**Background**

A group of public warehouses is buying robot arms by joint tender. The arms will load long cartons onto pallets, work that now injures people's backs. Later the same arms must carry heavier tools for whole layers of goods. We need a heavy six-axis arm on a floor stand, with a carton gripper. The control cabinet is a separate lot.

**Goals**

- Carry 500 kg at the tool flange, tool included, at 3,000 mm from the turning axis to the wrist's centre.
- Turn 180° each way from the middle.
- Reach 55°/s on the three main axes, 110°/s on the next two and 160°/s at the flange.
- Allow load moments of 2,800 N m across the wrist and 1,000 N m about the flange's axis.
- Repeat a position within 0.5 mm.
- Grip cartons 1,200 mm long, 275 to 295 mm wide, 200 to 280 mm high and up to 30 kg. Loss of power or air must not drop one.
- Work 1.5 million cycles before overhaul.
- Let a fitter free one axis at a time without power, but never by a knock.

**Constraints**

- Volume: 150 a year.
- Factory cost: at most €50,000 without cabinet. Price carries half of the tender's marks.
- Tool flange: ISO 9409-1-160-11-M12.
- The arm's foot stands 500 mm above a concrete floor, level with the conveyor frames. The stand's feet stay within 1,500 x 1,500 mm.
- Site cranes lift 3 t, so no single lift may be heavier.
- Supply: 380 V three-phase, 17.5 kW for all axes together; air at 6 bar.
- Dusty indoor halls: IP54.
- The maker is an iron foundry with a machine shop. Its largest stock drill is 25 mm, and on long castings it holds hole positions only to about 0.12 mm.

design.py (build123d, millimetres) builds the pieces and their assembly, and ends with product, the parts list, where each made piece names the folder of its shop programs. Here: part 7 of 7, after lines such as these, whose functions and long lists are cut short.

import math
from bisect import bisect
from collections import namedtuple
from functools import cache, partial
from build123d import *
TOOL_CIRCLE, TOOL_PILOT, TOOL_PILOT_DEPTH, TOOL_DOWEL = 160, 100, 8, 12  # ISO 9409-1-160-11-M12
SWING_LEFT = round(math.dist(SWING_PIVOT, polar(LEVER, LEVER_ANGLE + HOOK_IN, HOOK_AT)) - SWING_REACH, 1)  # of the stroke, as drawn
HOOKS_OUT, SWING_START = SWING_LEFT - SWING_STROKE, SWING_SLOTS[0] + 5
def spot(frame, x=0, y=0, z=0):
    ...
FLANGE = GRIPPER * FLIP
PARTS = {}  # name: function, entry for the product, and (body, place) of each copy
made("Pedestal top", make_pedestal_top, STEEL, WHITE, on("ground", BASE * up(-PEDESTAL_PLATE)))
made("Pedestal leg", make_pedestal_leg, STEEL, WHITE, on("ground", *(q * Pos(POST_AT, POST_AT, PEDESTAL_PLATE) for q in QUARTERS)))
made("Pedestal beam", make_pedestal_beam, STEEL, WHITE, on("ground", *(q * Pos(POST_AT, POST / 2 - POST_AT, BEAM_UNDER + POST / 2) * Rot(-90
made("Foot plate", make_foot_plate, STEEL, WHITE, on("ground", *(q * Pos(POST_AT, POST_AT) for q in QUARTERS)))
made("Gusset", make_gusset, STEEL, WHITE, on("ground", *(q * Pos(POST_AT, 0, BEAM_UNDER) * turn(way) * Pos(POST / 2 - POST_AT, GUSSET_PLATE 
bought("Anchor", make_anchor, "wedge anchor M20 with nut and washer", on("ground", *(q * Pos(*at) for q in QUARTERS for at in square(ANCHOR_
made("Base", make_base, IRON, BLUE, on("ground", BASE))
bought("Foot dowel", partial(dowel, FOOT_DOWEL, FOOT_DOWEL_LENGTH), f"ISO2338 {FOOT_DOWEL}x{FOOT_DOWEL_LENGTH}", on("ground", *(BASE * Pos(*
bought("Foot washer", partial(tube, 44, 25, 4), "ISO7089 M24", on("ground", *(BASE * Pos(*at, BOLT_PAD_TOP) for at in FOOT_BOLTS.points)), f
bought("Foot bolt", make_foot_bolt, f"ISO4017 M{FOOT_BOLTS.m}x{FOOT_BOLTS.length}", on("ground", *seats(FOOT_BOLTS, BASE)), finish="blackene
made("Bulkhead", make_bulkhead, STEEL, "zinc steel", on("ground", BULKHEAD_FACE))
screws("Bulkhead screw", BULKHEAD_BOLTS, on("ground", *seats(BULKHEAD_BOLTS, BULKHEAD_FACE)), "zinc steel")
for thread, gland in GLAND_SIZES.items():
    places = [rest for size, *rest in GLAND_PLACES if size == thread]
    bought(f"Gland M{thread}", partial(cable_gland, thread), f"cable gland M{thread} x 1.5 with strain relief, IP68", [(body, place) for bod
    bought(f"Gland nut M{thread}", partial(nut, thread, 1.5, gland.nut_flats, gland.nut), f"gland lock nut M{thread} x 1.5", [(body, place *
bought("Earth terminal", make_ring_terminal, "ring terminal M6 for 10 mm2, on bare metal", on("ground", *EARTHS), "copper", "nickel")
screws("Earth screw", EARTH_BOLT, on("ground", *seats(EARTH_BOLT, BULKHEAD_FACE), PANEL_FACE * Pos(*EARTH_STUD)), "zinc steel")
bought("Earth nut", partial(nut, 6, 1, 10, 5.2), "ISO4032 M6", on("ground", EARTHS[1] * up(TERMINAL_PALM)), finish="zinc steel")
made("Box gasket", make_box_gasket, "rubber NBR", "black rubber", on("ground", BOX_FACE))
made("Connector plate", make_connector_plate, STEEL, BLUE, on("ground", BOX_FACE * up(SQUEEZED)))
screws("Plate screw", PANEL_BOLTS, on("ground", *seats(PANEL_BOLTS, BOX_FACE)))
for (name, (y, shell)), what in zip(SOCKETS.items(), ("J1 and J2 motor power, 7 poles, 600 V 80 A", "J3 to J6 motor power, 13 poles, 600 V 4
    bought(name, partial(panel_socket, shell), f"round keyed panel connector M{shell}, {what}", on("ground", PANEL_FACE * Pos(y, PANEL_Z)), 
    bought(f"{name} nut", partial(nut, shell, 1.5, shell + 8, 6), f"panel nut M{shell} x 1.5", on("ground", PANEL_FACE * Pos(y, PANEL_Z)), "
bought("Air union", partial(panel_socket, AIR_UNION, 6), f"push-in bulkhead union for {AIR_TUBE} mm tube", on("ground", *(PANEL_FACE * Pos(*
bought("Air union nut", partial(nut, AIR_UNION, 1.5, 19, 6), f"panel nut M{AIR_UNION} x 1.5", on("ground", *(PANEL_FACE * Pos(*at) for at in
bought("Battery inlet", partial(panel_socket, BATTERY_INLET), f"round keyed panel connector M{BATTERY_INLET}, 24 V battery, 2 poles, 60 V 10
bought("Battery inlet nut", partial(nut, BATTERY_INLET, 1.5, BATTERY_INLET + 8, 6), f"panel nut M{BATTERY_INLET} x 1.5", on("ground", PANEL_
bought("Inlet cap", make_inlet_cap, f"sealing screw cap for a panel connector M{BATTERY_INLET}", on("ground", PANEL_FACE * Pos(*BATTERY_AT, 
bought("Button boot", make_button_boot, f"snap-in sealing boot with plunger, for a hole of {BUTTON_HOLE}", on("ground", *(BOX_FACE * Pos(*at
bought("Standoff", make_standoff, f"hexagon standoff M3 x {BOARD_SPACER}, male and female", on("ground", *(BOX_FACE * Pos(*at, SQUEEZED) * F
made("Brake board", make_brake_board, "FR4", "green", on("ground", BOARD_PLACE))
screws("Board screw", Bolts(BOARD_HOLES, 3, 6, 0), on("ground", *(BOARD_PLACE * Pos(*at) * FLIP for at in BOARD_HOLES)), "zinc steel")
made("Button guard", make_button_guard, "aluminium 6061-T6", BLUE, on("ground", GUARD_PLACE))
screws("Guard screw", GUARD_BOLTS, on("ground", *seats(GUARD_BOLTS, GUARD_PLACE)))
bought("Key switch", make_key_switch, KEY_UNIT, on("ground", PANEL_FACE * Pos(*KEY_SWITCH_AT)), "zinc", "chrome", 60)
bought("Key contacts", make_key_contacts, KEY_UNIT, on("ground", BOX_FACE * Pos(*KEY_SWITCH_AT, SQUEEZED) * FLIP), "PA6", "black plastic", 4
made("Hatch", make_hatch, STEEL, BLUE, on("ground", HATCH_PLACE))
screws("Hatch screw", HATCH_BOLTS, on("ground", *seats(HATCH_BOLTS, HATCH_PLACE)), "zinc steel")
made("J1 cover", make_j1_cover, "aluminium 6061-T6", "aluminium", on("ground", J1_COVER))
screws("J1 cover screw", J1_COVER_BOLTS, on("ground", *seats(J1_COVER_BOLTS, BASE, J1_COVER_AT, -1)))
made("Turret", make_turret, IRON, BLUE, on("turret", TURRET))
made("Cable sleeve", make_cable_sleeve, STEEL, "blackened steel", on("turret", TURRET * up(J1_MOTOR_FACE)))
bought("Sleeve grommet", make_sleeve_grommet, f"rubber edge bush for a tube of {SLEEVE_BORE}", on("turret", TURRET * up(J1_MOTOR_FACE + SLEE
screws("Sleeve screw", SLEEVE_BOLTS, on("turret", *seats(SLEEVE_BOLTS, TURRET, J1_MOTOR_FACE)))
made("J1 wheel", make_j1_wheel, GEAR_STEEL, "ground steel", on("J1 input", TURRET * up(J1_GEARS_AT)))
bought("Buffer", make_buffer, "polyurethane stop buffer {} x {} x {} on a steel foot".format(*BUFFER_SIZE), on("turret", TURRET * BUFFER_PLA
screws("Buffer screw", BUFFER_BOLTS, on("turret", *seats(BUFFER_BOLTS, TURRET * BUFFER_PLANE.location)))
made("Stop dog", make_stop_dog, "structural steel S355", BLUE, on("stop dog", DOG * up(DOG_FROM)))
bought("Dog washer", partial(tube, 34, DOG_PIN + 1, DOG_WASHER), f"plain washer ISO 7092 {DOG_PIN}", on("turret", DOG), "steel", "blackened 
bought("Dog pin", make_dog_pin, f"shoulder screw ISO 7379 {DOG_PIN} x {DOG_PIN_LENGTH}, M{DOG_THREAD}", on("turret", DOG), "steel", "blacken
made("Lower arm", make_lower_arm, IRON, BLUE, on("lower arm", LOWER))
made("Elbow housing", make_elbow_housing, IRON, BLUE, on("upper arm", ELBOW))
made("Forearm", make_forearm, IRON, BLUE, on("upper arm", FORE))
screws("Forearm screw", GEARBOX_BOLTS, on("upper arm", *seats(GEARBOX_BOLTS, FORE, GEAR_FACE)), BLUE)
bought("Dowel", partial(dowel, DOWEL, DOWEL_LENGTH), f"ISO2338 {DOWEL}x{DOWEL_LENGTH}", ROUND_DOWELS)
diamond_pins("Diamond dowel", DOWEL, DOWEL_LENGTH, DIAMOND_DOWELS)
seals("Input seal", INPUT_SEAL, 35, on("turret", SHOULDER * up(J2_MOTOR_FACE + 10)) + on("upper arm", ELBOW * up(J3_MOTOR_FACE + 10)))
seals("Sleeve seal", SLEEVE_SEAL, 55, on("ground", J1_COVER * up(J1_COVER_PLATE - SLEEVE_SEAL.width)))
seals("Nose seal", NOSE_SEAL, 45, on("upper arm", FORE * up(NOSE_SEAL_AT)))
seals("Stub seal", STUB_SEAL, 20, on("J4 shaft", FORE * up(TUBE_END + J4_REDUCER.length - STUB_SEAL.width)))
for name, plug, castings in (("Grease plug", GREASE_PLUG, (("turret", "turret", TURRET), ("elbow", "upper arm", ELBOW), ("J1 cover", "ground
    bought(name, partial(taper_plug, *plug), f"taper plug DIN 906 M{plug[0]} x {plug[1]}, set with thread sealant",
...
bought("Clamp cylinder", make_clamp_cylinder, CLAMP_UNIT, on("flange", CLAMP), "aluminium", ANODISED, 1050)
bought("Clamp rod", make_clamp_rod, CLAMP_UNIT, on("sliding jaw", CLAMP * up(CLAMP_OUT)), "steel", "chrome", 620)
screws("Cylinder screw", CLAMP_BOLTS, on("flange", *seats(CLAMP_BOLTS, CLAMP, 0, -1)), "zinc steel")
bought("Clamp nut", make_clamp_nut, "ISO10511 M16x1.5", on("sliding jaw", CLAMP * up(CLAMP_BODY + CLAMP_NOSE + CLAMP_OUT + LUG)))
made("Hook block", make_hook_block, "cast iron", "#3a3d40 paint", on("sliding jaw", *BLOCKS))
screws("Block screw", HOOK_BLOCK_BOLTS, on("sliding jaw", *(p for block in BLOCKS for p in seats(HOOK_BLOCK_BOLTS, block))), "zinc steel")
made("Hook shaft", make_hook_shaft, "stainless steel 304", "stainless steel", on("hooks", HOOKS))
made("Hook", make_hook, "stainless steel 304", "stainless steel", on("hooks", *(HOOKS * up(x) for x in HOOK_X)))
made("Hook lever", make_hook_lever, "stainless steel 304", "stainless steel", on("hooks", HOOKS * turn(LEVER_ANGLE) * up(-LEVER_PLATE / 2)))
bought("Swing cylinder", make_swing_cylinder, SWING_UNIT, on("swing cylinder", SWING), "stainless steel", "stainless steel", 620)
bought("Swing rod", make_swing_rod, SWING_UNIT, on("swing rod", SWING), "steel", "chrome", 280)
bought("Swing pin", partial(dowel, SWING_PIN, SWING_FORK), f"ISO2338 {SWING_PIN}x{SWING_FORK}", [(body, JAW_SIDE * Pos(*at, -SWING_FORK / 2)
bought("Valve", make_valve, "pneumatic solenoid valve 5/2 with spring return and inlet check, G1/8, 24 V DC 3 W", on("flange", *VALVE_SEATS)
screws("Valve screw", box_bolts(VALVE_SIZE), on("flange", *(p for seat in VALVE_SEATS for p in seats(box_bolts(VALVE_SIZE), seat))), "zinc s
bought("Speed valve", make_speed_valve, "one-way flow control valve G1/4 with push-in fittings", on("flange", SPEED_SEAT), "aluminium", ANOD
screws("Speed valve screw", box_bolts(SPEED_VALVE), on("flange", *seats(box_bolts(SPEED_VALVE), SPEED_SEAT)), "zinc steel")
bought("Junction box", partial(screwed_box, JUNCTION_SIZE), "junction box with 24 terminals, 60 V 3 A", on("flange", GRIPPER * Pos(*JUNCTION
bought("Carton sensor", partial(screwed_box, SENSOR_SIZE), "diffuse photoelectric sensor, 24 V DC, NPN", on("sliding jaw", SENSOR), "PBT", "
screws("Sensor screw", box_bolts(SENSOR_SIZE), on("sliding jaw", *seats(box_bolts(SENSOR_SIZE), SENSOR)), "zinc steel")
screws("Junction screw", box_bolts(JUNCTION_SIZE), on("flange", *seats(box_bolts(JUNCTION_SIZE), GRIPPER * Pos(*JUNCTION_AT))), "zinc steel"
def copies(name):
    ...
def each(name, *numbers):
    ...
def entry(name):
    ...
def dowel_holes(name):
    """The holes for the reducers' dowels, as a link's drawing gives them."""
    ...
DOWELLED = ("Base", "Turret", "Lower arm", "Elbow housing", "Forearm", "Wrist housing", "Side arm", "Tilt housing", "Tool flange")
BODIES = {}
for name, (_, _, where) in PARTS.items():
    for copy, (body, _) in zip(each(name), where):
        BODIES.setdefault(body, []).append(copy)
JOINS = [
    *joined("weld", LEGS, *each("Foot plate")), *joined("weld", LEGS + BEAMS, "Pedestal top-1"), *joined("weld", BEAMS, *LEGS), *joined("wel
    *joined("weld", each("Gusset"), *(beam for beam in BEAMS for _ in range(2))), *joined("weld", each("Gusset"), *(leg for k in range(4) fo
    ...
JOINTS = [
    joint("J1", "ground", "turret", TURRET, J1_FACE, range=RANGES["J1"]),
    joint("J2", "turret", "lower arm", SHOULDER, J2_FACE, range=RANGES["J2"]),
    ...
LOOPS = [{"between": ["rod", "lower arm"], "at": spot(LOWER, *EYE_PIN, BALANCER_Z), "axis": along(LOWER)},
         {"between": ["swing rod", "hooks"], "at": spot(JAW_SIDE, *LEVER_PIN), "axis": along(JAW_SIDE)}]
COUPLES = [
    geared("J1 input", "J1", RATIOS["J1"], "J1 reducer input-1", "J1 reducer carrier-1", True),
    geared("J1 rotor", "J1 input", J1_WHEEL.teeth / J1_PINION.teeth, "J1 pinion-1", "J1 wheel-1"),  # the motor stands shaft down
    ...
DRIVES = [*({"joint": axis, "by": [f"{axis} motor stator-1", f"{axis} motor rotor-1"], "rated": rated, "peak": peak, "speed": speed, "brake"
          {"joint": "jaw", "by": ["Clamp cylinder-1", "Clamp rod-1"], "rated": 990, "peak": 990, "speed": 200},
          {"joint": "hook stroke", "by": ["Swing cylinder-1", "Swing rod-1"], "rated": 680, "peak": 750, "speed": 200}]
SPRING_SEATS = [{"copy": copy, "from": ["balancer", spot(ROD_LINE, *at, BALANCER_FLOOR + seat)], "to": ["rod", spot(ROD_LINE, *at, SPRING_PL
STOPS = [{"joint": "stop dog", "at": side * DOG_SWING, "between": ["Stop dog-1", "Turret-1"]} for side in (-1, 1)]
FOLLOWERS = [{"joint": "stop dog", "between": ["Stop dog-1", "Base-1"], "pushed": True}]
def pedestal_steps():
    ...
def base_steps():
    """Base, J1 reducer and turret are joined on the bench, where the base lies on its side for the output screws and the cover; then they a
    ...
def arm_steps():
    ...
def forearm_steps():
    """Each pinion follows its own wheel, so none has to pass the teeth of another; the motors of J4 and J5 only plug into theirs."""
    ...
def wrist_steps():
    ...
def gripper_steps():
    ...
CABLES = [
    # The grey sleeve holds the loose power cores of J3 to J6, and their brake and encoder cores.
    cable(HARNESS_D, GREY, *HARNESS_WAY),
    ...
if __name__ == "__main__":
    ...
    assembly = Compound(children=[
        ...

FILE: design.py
        *copies("Air union nut"),  # Air union nut
        *copies("Battery inlet"),  # Battery inlet
        *copies("Battery inlet nut"),  # Battery inlet nut
        *copies("Inlet cap"),  # Inlet cap
        *copies("Button boot"),  # Button boot
        *copies("Standoff"),  # Standoff
        *copies("Brake board"),  # Brake board
        *copies("Board screw"),  # Board screw
        *copies("Button guard"),  # Button guard
        *copies("Guard screw"),  # Guard screw
        *copies("Key switch"),  # Key switch
        *copies("Key contacts"),  # Key contacts
        *copies("Hatch"),  # Hatch
        *copies("Hatch screw"),  # Hatch screw
        *copies("J1 cover"),  # J1 cover
        *copies("J1 cover screw"),  # J1 cover screw
        *copies("Turret"),  # Turret
        *copies("Cable sleeve"),  # Cable sleeve
        *copies("Sleeve grommet"),  # Sleeve grommet
        *copies("Sleeve screw"),  # Sleeve screw
        *copies("J1 wheel"),  # J1 wheel
        *copies("Buffer"),  # Buffer
        *copies("Buffer screw"),  # Buffer screw
        *copies("Stop dog"),  # Stop dog
        *copies("Dog washer"),  # Dog washer
        *copies("Dog pin"),  # Dog pin
        *copies("Lower arm"),  # Lower arm
        *copies("Elbow housing"),  # Elbow housing
        *copies("Forearm"),  # Forearm
        *copies("Forearm screw"),  # Forearm screw
        *copies("Dowel"),  # Dowel
        *copies("Diamond dowel"),  # Diamond dowel
        *copies("Input seal"),  # Input seal
        *copies("Sleeve seal"),  # Sleeve seal
        *copies("Nose seal"),  # Nose seal
        *copies("Stub seal"),  # Stub seal
        *copies("Grease plug"),  # Grease plug
        *copies("Vent plug"),  # Vent plug
        *copies("J1 motor case"),  # J1 motor case
        *copies("J1 motor stator"),  # J1 motor stator
        *copies("J1 motor brake"),  # J1 motor brake
        *copies("J1 motor encoder"),  # J1 motor encoder
        *copies("J1 motor rotor"),  # J1 motor rotor
        *copies("J1 power plug"),  # J1 power plug
        *copies("J1 encoder plug"),  # J1 encoder plug
        *copies("J1 motor screw"),  # J1 motor screw
        *copies("J2 motor case"),  # J2 motor case
        *copies("J2 motor stator"),  # J2 motor stator
        *copies("J2 motor brake"),  # J2 motor brake
        *copies("J2 motor encoder"),  # J2 motor encoder
        *copies("J2 motor rotor"),  # J2 motor rotor
        *copies("J2 power plug"),  # J2 power plug
        *copies("J2 encoder plug"),  # J2 encoder plug
        *copies("J2 motor screw"),  # J2 motor screw
        *copies("J3 motor case"),  # J3 motor case
        *copies("J3 motor stator"),  # J3 motor stator
        *copies("J3 motor brake"),  # J3 motor brake
        *copies("J3 motor encoder"),  # J3 motor encoder
        *copies("J3 motor rotor"),  # J3 motor rotor
        *copies("J3 power plug"),  # J3 power plug
        *copies("J3 encoder plug"),  # J3 encoder plug
        *copies("J3 motor screw"),  # J3 motor screw
        *copies("J4 motor case"),  # J4 motor case
        *copies("J4 motor stator"),  # J4 motor stator
        *copies("J4 motor brake"),  # J4 motor brake
        *copies("J4 motor encoder"),  # J4 motor encoder
        *copies("J4 motor rotor"),  # J4 motor rotor
        *copies("J4 power plug"),  # J4 power plug
        *copies("J4 encoder plug"),  # J4 encoder plug
        *copies("J4 motor screw"),  # J4 motor screw
        *copies("J5 motor case"),  # J5 motor case
        *copies("J5 motor stator"),  # J5 motor stator
        *copies("J5 motor brake"),  # J5 motor brake
        *copies("J5 motor encoder"),  # J5 motor encoder
        *copies("J5 motor rotor"),  # J5 motor rotor
        *copies("J5 power plug"),  # J5 power plug
        *copies("J5 encoder plug"),  # J5 encoder plug
        *copies("J5 motor screw"),  # J5 motor screw
        *copies("J6 motor case"),  # J6 motor case
        *copies("J6 motor stator"),  # J6 motor stator
        *copies("J6 motor brake"),  # J6 motor brake
        *copies("J6 motor encoder"),  # J6 motor encoder
        *copies("J6 motor rotor"),  # J6 motor rotor
        *copies("J6 power plug"),  # J6 power plug
        *copies("J6 encoder plug"),  # J6 encoder plug
        *copies("J6 motor screw"),  # J6 motor screw
        *copies("J1 reducer case"),  # J1 reducer case
        *copies("J1 reducer carrier"),  # J1 reducer carrier
        *copies("J1 reducer disc"),  # J1 reducer disc
        *copies("J1 reducer input"),  # J1 reducer input
        *copies("J1 O-ring"),  # J1 O-ring
        *copies("J1 case screw"),  # J1 case screw
        *copies("J1 output screw"),  # J1 output screw
        *copies("J2 reducer case"),  # J2 reducer case
        *copies("J2 reducer carrier"),  # J2 reducer carrier
        *copies("J2 reducer disc"),  # J2 reducer disc
        *copies("J2 reducer input"),  # J2 reducer input
        *copies("J2 O-ring"),  # J2 O-ring
        *copies("J2 case screw"),  # J2 case screw
        *copies("J2 output screw"),  # J2 output screw
        *copies("J3 reducer case"),  # J3 reducer case
        *copies("J3 reducer carrier"),  # J3 reducer carrier
        *copies("J3 reducer disc"),  # J3 reducer disc
        *copies("J3 reducer input"),  # J3 reducer input
        *copies("J3 O-ring"),  # J3 O-ring
        *copies("J3 case screw"),  # J3 case screw
        *copies("J3 output screw"),  # J3 output screw
        *copies("J4 reducer case"),  # J4 reducer case
        *copies("J4 reducer carrier"),  # J4 reducer carrier
        *copies("J4 reducer disc"),  # J4 reducer disc
        *copies("J4 reducer input"),  # J4 reducer input
        *copies("J4 O-ring"),  # J4 O-ring
        *copies("J4 case screw"),  # J4 case screw
        *copies("J4 output screw"),  # J4 output screw
        *copies("J5 reducer case"),  # J5 reducer case
        *copies("J5 reducer carrier"),  # J5 reducer carrier
        *copies("J5 reducer disc"),  # J5 reducer disc
        *copies("J5 reducer input"),  # J5 reducer input
        *copies("J5 O-ring"),  # J5 O-ring
        *copies("J5 case screw"),  # J5 case screw
        *copies("J5 output screw"),  # J5 output screw
        *copies("J6 reducer case"),  # J6 reducer case
        *copies("J6 reducer carrier"),  # J6 reducer carrier
        *copies("J6 reducer disc"),  # J6 reducer disc
        *copies("J6 reducer input"),  # J6 reducer input
        *copies("J6 O-ring"),  # J6 O-ring
        *copies("J6 case screw"),  # J6 case screw
        *copies("J6 output screw"),  # J6 output screw
        *copies("Reducer dowel"),  # Reducer dowel
        *copies("Seal cap"),  # Seal cap
        *copies("Balancer housing"),  # Balancer housing
        *copies("Rod guide"),  # Rod guide
        *copies("Guide screw"),  # Guide screw
        *copies("Guide bush"),  # Guide bush
        *copies("End plate"),  # End plate
        *copies("End screw"),  # End screw
        *copies("End plug"),  # End plug
        *copies("Outer spring"),  # Outer spring
        *copies("Middle spring"),  # Middle spring
        *copies("Spring guide"),  # Spring guide
        *copies("Rod wiper"),  # Rod wiper
        *copies("Balancer rod"),  # Balancer rod
        *copies("Rod eye"),  # Rod eye
        *copies("Spring plate"),  # Spring plate
        *copies("Rod nut"),  # Rod nut
        *copies("Trunnion pin"),  # Trunnion pin
        *copies("Trunnion screw"),  # Trunnion screw
        *copies("Eye pin"),  # Eye pin
        *copies("Eye screw"),  # Eye screw
        *copies("Trunnion bearing outer"),  # Trunnion bearing outer
        *copies("Trunnion bearing inner"),  # Trunnion bearing inner
        *copies("Eye bearing outer"),  # Eye bearing outer
        *copies("Eye bearing inner"),  # Eye bearing inner
        *copies("Needle seal"),  # Needle seal
        *copies("Grease nipple"),  # Grease nipple
        *copies("J1 pinion"),  # J1 pinion
        *copies("J6 pinion"),  # J6 pinion
        *copies("J4 pinion"),  # J4 pinion
        *copies("J5 pinion"),  # J5 pinion
        *copies("Rear pinion bearing outer"),  # Rear pinion bearing outer
        *copies("Rear pinion bearing inner"),  # Rear pinion bearing inner
        *copies("Front pinion bearing outer"),  # Front pinion bearing outer
        *copies("Front pinion bearing inner"),  # Front pinion bearing inner
        *copies("J4 wheel"),  # J4 wheel
        *copies("J4 shaft"),  # J4 shaft
        *copies("J4 key"),  # J4 key
        *copies("J5 wheel"),  # J5 wheel
        *copies("J5 shaft"),  # J5 shaft
        *copies("J5 key"),  # J5 key
        *copies("J6 wheel"),  # J6 wheel
        *copies("J6 shaft"),  # J6 shaft
        *copies("J6 key"),  # J6 key
        *copies("Set screw"),  # Set screw
        *copies("J4 shaft bearing outer"),  # J4 shaft bearing outer
        *copies("J4 shaft bearing inner"),  # J4 shaft bearing inner
        *copies("Shaft shim"),  # Shaft shim
        *copies("Pinion shim"),  # Pinion shim
        *copies("J5 shaft bearing outer"),  # J5 shaft bearing outer
        *copies("J5 shaft bearing inner"),  # J5 shaft bearing inner
        *copies("J6 shaft bearing outer"),  # J6 shaft bearing outer
        *copies("J6 shaft bearing inner"),  # J6 shaft bearing inner
        *copies("Rear thrust bearing outer"),  # Rear thrust bearing outer
        *copies("Rear thrust bearing inner"),  # Rear thrust bearing inner
        *copies("Front thrust bearing outer"),  # Front thrust bearing outer
        *copies("Front thrust bearing inner"),  # Front thrust bearing inner
        *copies("Wrist housing"),  # Wrist housing
        *copies("Cartridge"),  # Cartridge
        *copies("Cartridge screw"),  # Cartridge screw
        *copies("J5 stub"),  # J5 stub
        *copies("J6 stub"),  # J6 stub
        *copies("J5 stub bearing outer"),  # J5 stub bearing outer
        *copies("J5 stub bearing inner"),  # J5 stub bearing inner
        *copies("Stub circlip"),  # Stub circlip
        *copies("J6 stub bearing outer"),  # J6 stub bearing outer
        *copies("J6 stub bearing inner"),  # J6 stub bearing inner
        *copies("J6 stub needles outer"),  # J6 stub needles outer
        *copies("J6 stub needles inner"),  # J6 stub needles inner
        *copies("J6 stub thrust bearing outer"),  # J6 stub thrust bearing outer
        *copies("J6 stub thrust bearing inner"),  # J6 stub thrust bearing inner
        *copies("Large mitre"),  # Large mitre
        *copies("Small mitre"),  # Small mitre
        *copies("Large shim"),  # Large shim
        *copies("Small shim"),  # Small shim
        *copies("Large key"),  # Large key
        *copies("Small key"),  # Small key
        *copies("Tilt housing"),  # Tilt housing
        *copies("Tilt bearing outer"),  # Tilt bearing outer
        *copies("Tilt bearing inner"),  # Tilt bearing inner
        *copies("Tilt seal"),  # Tilt seal
        *copies("Cross shaft"),  # Cross shaft
        *copies("Idler shaft"),  # Idler shaft
        *copies("Train gear"),  # Train gear
        *copies("Train bearing outer"),  # Train bearing outer
        *copies("Train bearing inner"),  # Train bearing inner
        *copies("Train shim"),  # Train shim
        *copies("Bearing retainer"),  # Bearing retainer
        *copies("Retainer screw"),  # Retainer screw
        *copies("Wrist gasket"),  # Wrist gasket
        *copies("Wrist cover"),  # Wrist cover
        *copies("Cover screw"),  # Cover screw
        *copies("Cover plug"),  # Cover plug
        *copies("Side arm"),  # Side arm
        *copies("Side screw"),  # Side screw
        *copies("Side cap"),  # Side cap
        *copies("Cap screw"),  # Cap screw
        *copies("Tool flange"),  # Tool flange
        *copies("Harness bracket"),  # Harness bracket
        *copies("Bracket screw"),  # Bracket screw
        *copies("Grommet"),  # Grommet
        *copies("Splitter box"),  # Splitter box
        *copies("Splitter screw"),  # Splitter screw
        *copies("Splitter lid"),  # Splitter lid
        *copies("Lid screw"),  # Lid screw
        *copies("Lead clip"),  # Lead clip
        *copies("Hose clip"),  # Hose clip
        *copies("Clip screw"),  # Clip screw
        *copies("Clip post"),  # Clip post
        *copies("Post screw"),  # Post screw
        *copies("Adaptor plate"),  # Adaptor plate
        *copies("Pilot ring"),  # Pilot ring
        *copies("Tool dowel"),  # Tool dowel
        *copies("Tool screw"),  # Tool screw
        *copies("Main beam"),  # Main beam
        *copies("Jaw beam"),  # Jaw beam
        *copies("Tie beam"),  # Tie beam
        *copies("Side plate"),  # Side plate
        *copies("Edge screw"),  # Edge screw
        *copies("Slot screw"),  # Slot screw
        *copies("Beam end plate"),  # Beam end plate
        *copies("Beam end screw"),  # Beam end screw
        *copies("Hanger plate"),  # Hanger plate
        *copies("Hanger screw"),  # Hanger screw
        *copies("Tie screw"),  # Tie screw
        *copies("Side nut"),  # Side nut
        *copies("Upper nut"),  # Upper nut
        *copies("Lower nut"),  # Lower nut
        *copies("Rail nut"),  # Rail nut
        *copies("Valve nut"),  # Valve nut
        *copies("Speed valve nut"),  # Speed valve nut
        *copies("Rail"),  # Rail
        *copies("Carriage"),  # Carriage
        *copies("Rail screw"),  # Rail screw
        *copies("Sliding jaw"),  # Sliding jaw
        *copies("Fixed jaw"),  # Fixed jaw
        *copies("Jaw rib"),  # Jaw rib
        *copies("Jaw gusset"),  # Jaw gusset
        *copies("Jaw lug"),  # Jaw lug
        *copies("Swing ear"),  # Swing ear
        *copies("Carriage screw"),  # Carriage screw
        *copies("Jaw spacer"),  # Jaw spacer
        *copies("Spacer screw"),  # Spacer screw
        *copies("Clamp cylinder"),  # Clamp cylinder
        *copies("Clamp rod"),  # Clamp rod
        *copies("Cylinder screw"),  # Cylinder screw
        *copies("Clamp nut"),  # Clamp nut
        *copies("Hook block"),  # Hook block
        *copies("Block screw"),  # Block screw
        *copies("Hook shaft"),  # Hook shaft
        *copies("Hook"),  # Hook
        *copies("Hook lever"),  # Hook lever
        *copies("Swing cylinder"),  # Swing cylinder
        *copies("Swing rod"),  # Swing rod
        *copies("Swing pin"),  # Swing pin
        *copies("Valve"),  # Valve
        *copies("Valve screw"),  # Valve screw
        *copies("Speed valve"),  # Speed valve
        *copies("Speed valve screw"),  # Speed valve screw
        *copies("Junction box"),  # Junction box
        *copies("Carton sensor"),  # Carton sensor
        *copies("Sensor screw"),  # Sensor screw
        *copies("Junction screw"),  # Junction screw
    ])
    product = {
        "name": "JR6500-3000 six-axis arm on a pedestal, with carton gripper",
        "yearly": 150,

        "pieces": {name: entry(name) for name in PARTS},
        "bodies": BODIES,
        "joins": JOINS,
        "tolerances": {name: {"features": dowel_holes(name)} for name in DOWELLED},
        "joints": JOINTS,
        "loops": LOOPS,
        "couples": COUPLES,
        "stops": STOPS,
        "followers": FOLLOWERS,
        "springs": SPRING_SEATS,
        "drives": DRIVES,
        "tools": [{"on": "Tool flange-1", "at": spot(FLANGE), "payload_kg": 500}],
        # The cabinet (380 V three-phase, 31 A) holds the breaker, the six servo drivers, which share 17.5 kW, the fused 24 V supply and the stop circuit, which cuts the drivers and drops all brakes.
        # Rail 400 V, power socket (80 A): J2 27 A on 10 mm2, J1 22 A on 6 mm2; the drivers hold their peaks to 42 and 45 A, and so spare the reducers; an earth core to each motor, to the base and to the connector plate.
        # Rail 400 V, arm power socket and splitter box (46 A): J3 22 A on 6 mm2, J4 to J6 15 A on 2.5 mm2; the drivers hold their peaks to 29, 29, 29 and 19 A, and so spare the gears.
        # The harness's earth core goes to the box's earth bar and on to each of these motors, whose bare flanges bond the elbow.
        # Rail 24 V 8 A, signal socket: six brakes, 1.3 A for J1 to J3 and 0.8 A for J4 to J6, each from its driver's brake output; pairs in the power leads. The brake board lets each coil swing to -42 V, so that it drops at once.
        # To free a brake by hand, with the arm slung, one hand holds the key switch turned, which feeds the board, and the other presses that brake's sunk button.
        # Without mains a portable 24 V battery of 2 Ah, packed loose with each arm and so not among the pieces, feeds the key switch by the inlet below it; a diode in each feed, at the switch, keeps battery and cabinet apart.
        # Rail 5 V 1.5 A, signal socket: six absolute encoders and winding thermistors, each to its driver by its encoder lead; the board's cell keeps their turn counts.
        # Rail 24 V 3 A, user socket: two valve coils from the cabinet's outputs, and the carton sensor to an input, by the user lead and the junction box.
        # Air, 6 bar: from each of the base's two unions through the red hose to one valve, and by two blue tubes to its cylinder. Without current the jaw is shut and the hooks are in; without air the inlet checks keep them so only until what they trap has leaked away.
        # J1 and J2 have leads of their own from the sockets; those of J3 to J6 run in the grey sleeve to the splitter box.
        # The hose runs outside the wrist, 2,750 long from the forearm's clip to the gripper's. With J4, J5 and J6 all at their ends it needs about 1,900: its spiral draws out that far, and takes the slack in again.
        "cables": CABLES,
        "order": pedestal_steps() + base_steps() + arm_steps() + forearm_steps() + wrist_steps() + gripper_steps(),
        # The jaws carry the carton. The hooks swing under it once it is lifted, and out again before it is set down; then they stand clear above its underside.
        "show": [
            {"move": {"J2": 18, "J3": -10, "J5": -8, "jaw": 15, "hook stroke": HOOKS_OUT}, "seconds": 1},
            {"move": {"jaw": -50}, "seconds": 0.5},
            {"move": {"J2": 5, "J3": -35, "J5": 30}, "seconds": 1},
            {"move": {"hook stroke": SWING_LEFT}, "seconds": 0.5},
            {"move": {"J1": 70, "J2": 30, "J3": -45, "J4": 12, "J5": 15, "J6": 90}, "seconds": 1.5},
            {"move": {"J4": 0, "hook stroke": HOOKS_OUT}, "seconds": 0.5},
            {"move": {"J2": 40, "J3": -40, "J5": 0}, "seconds": 0.6},
            {"move": {"jaw": 15}, "seconds": 0.4},
            {"move": {"J1": 0, "J2": 0, "J3": 0, "J5": 0, "J6": 0, "jaw": 0, "hook stroke": 0}, "seconds": 1.5}],
        "stands": False,
        "mounted": each("Foot plate") + each("Anchor"),
        "spec": {"grams": 3_025_000,
                 "volts": 380, "watts": 17500, "ip": 54, "mates": [["Tool flange-1", f"PCD {TOOL_CIRCLE}"]]},
    }
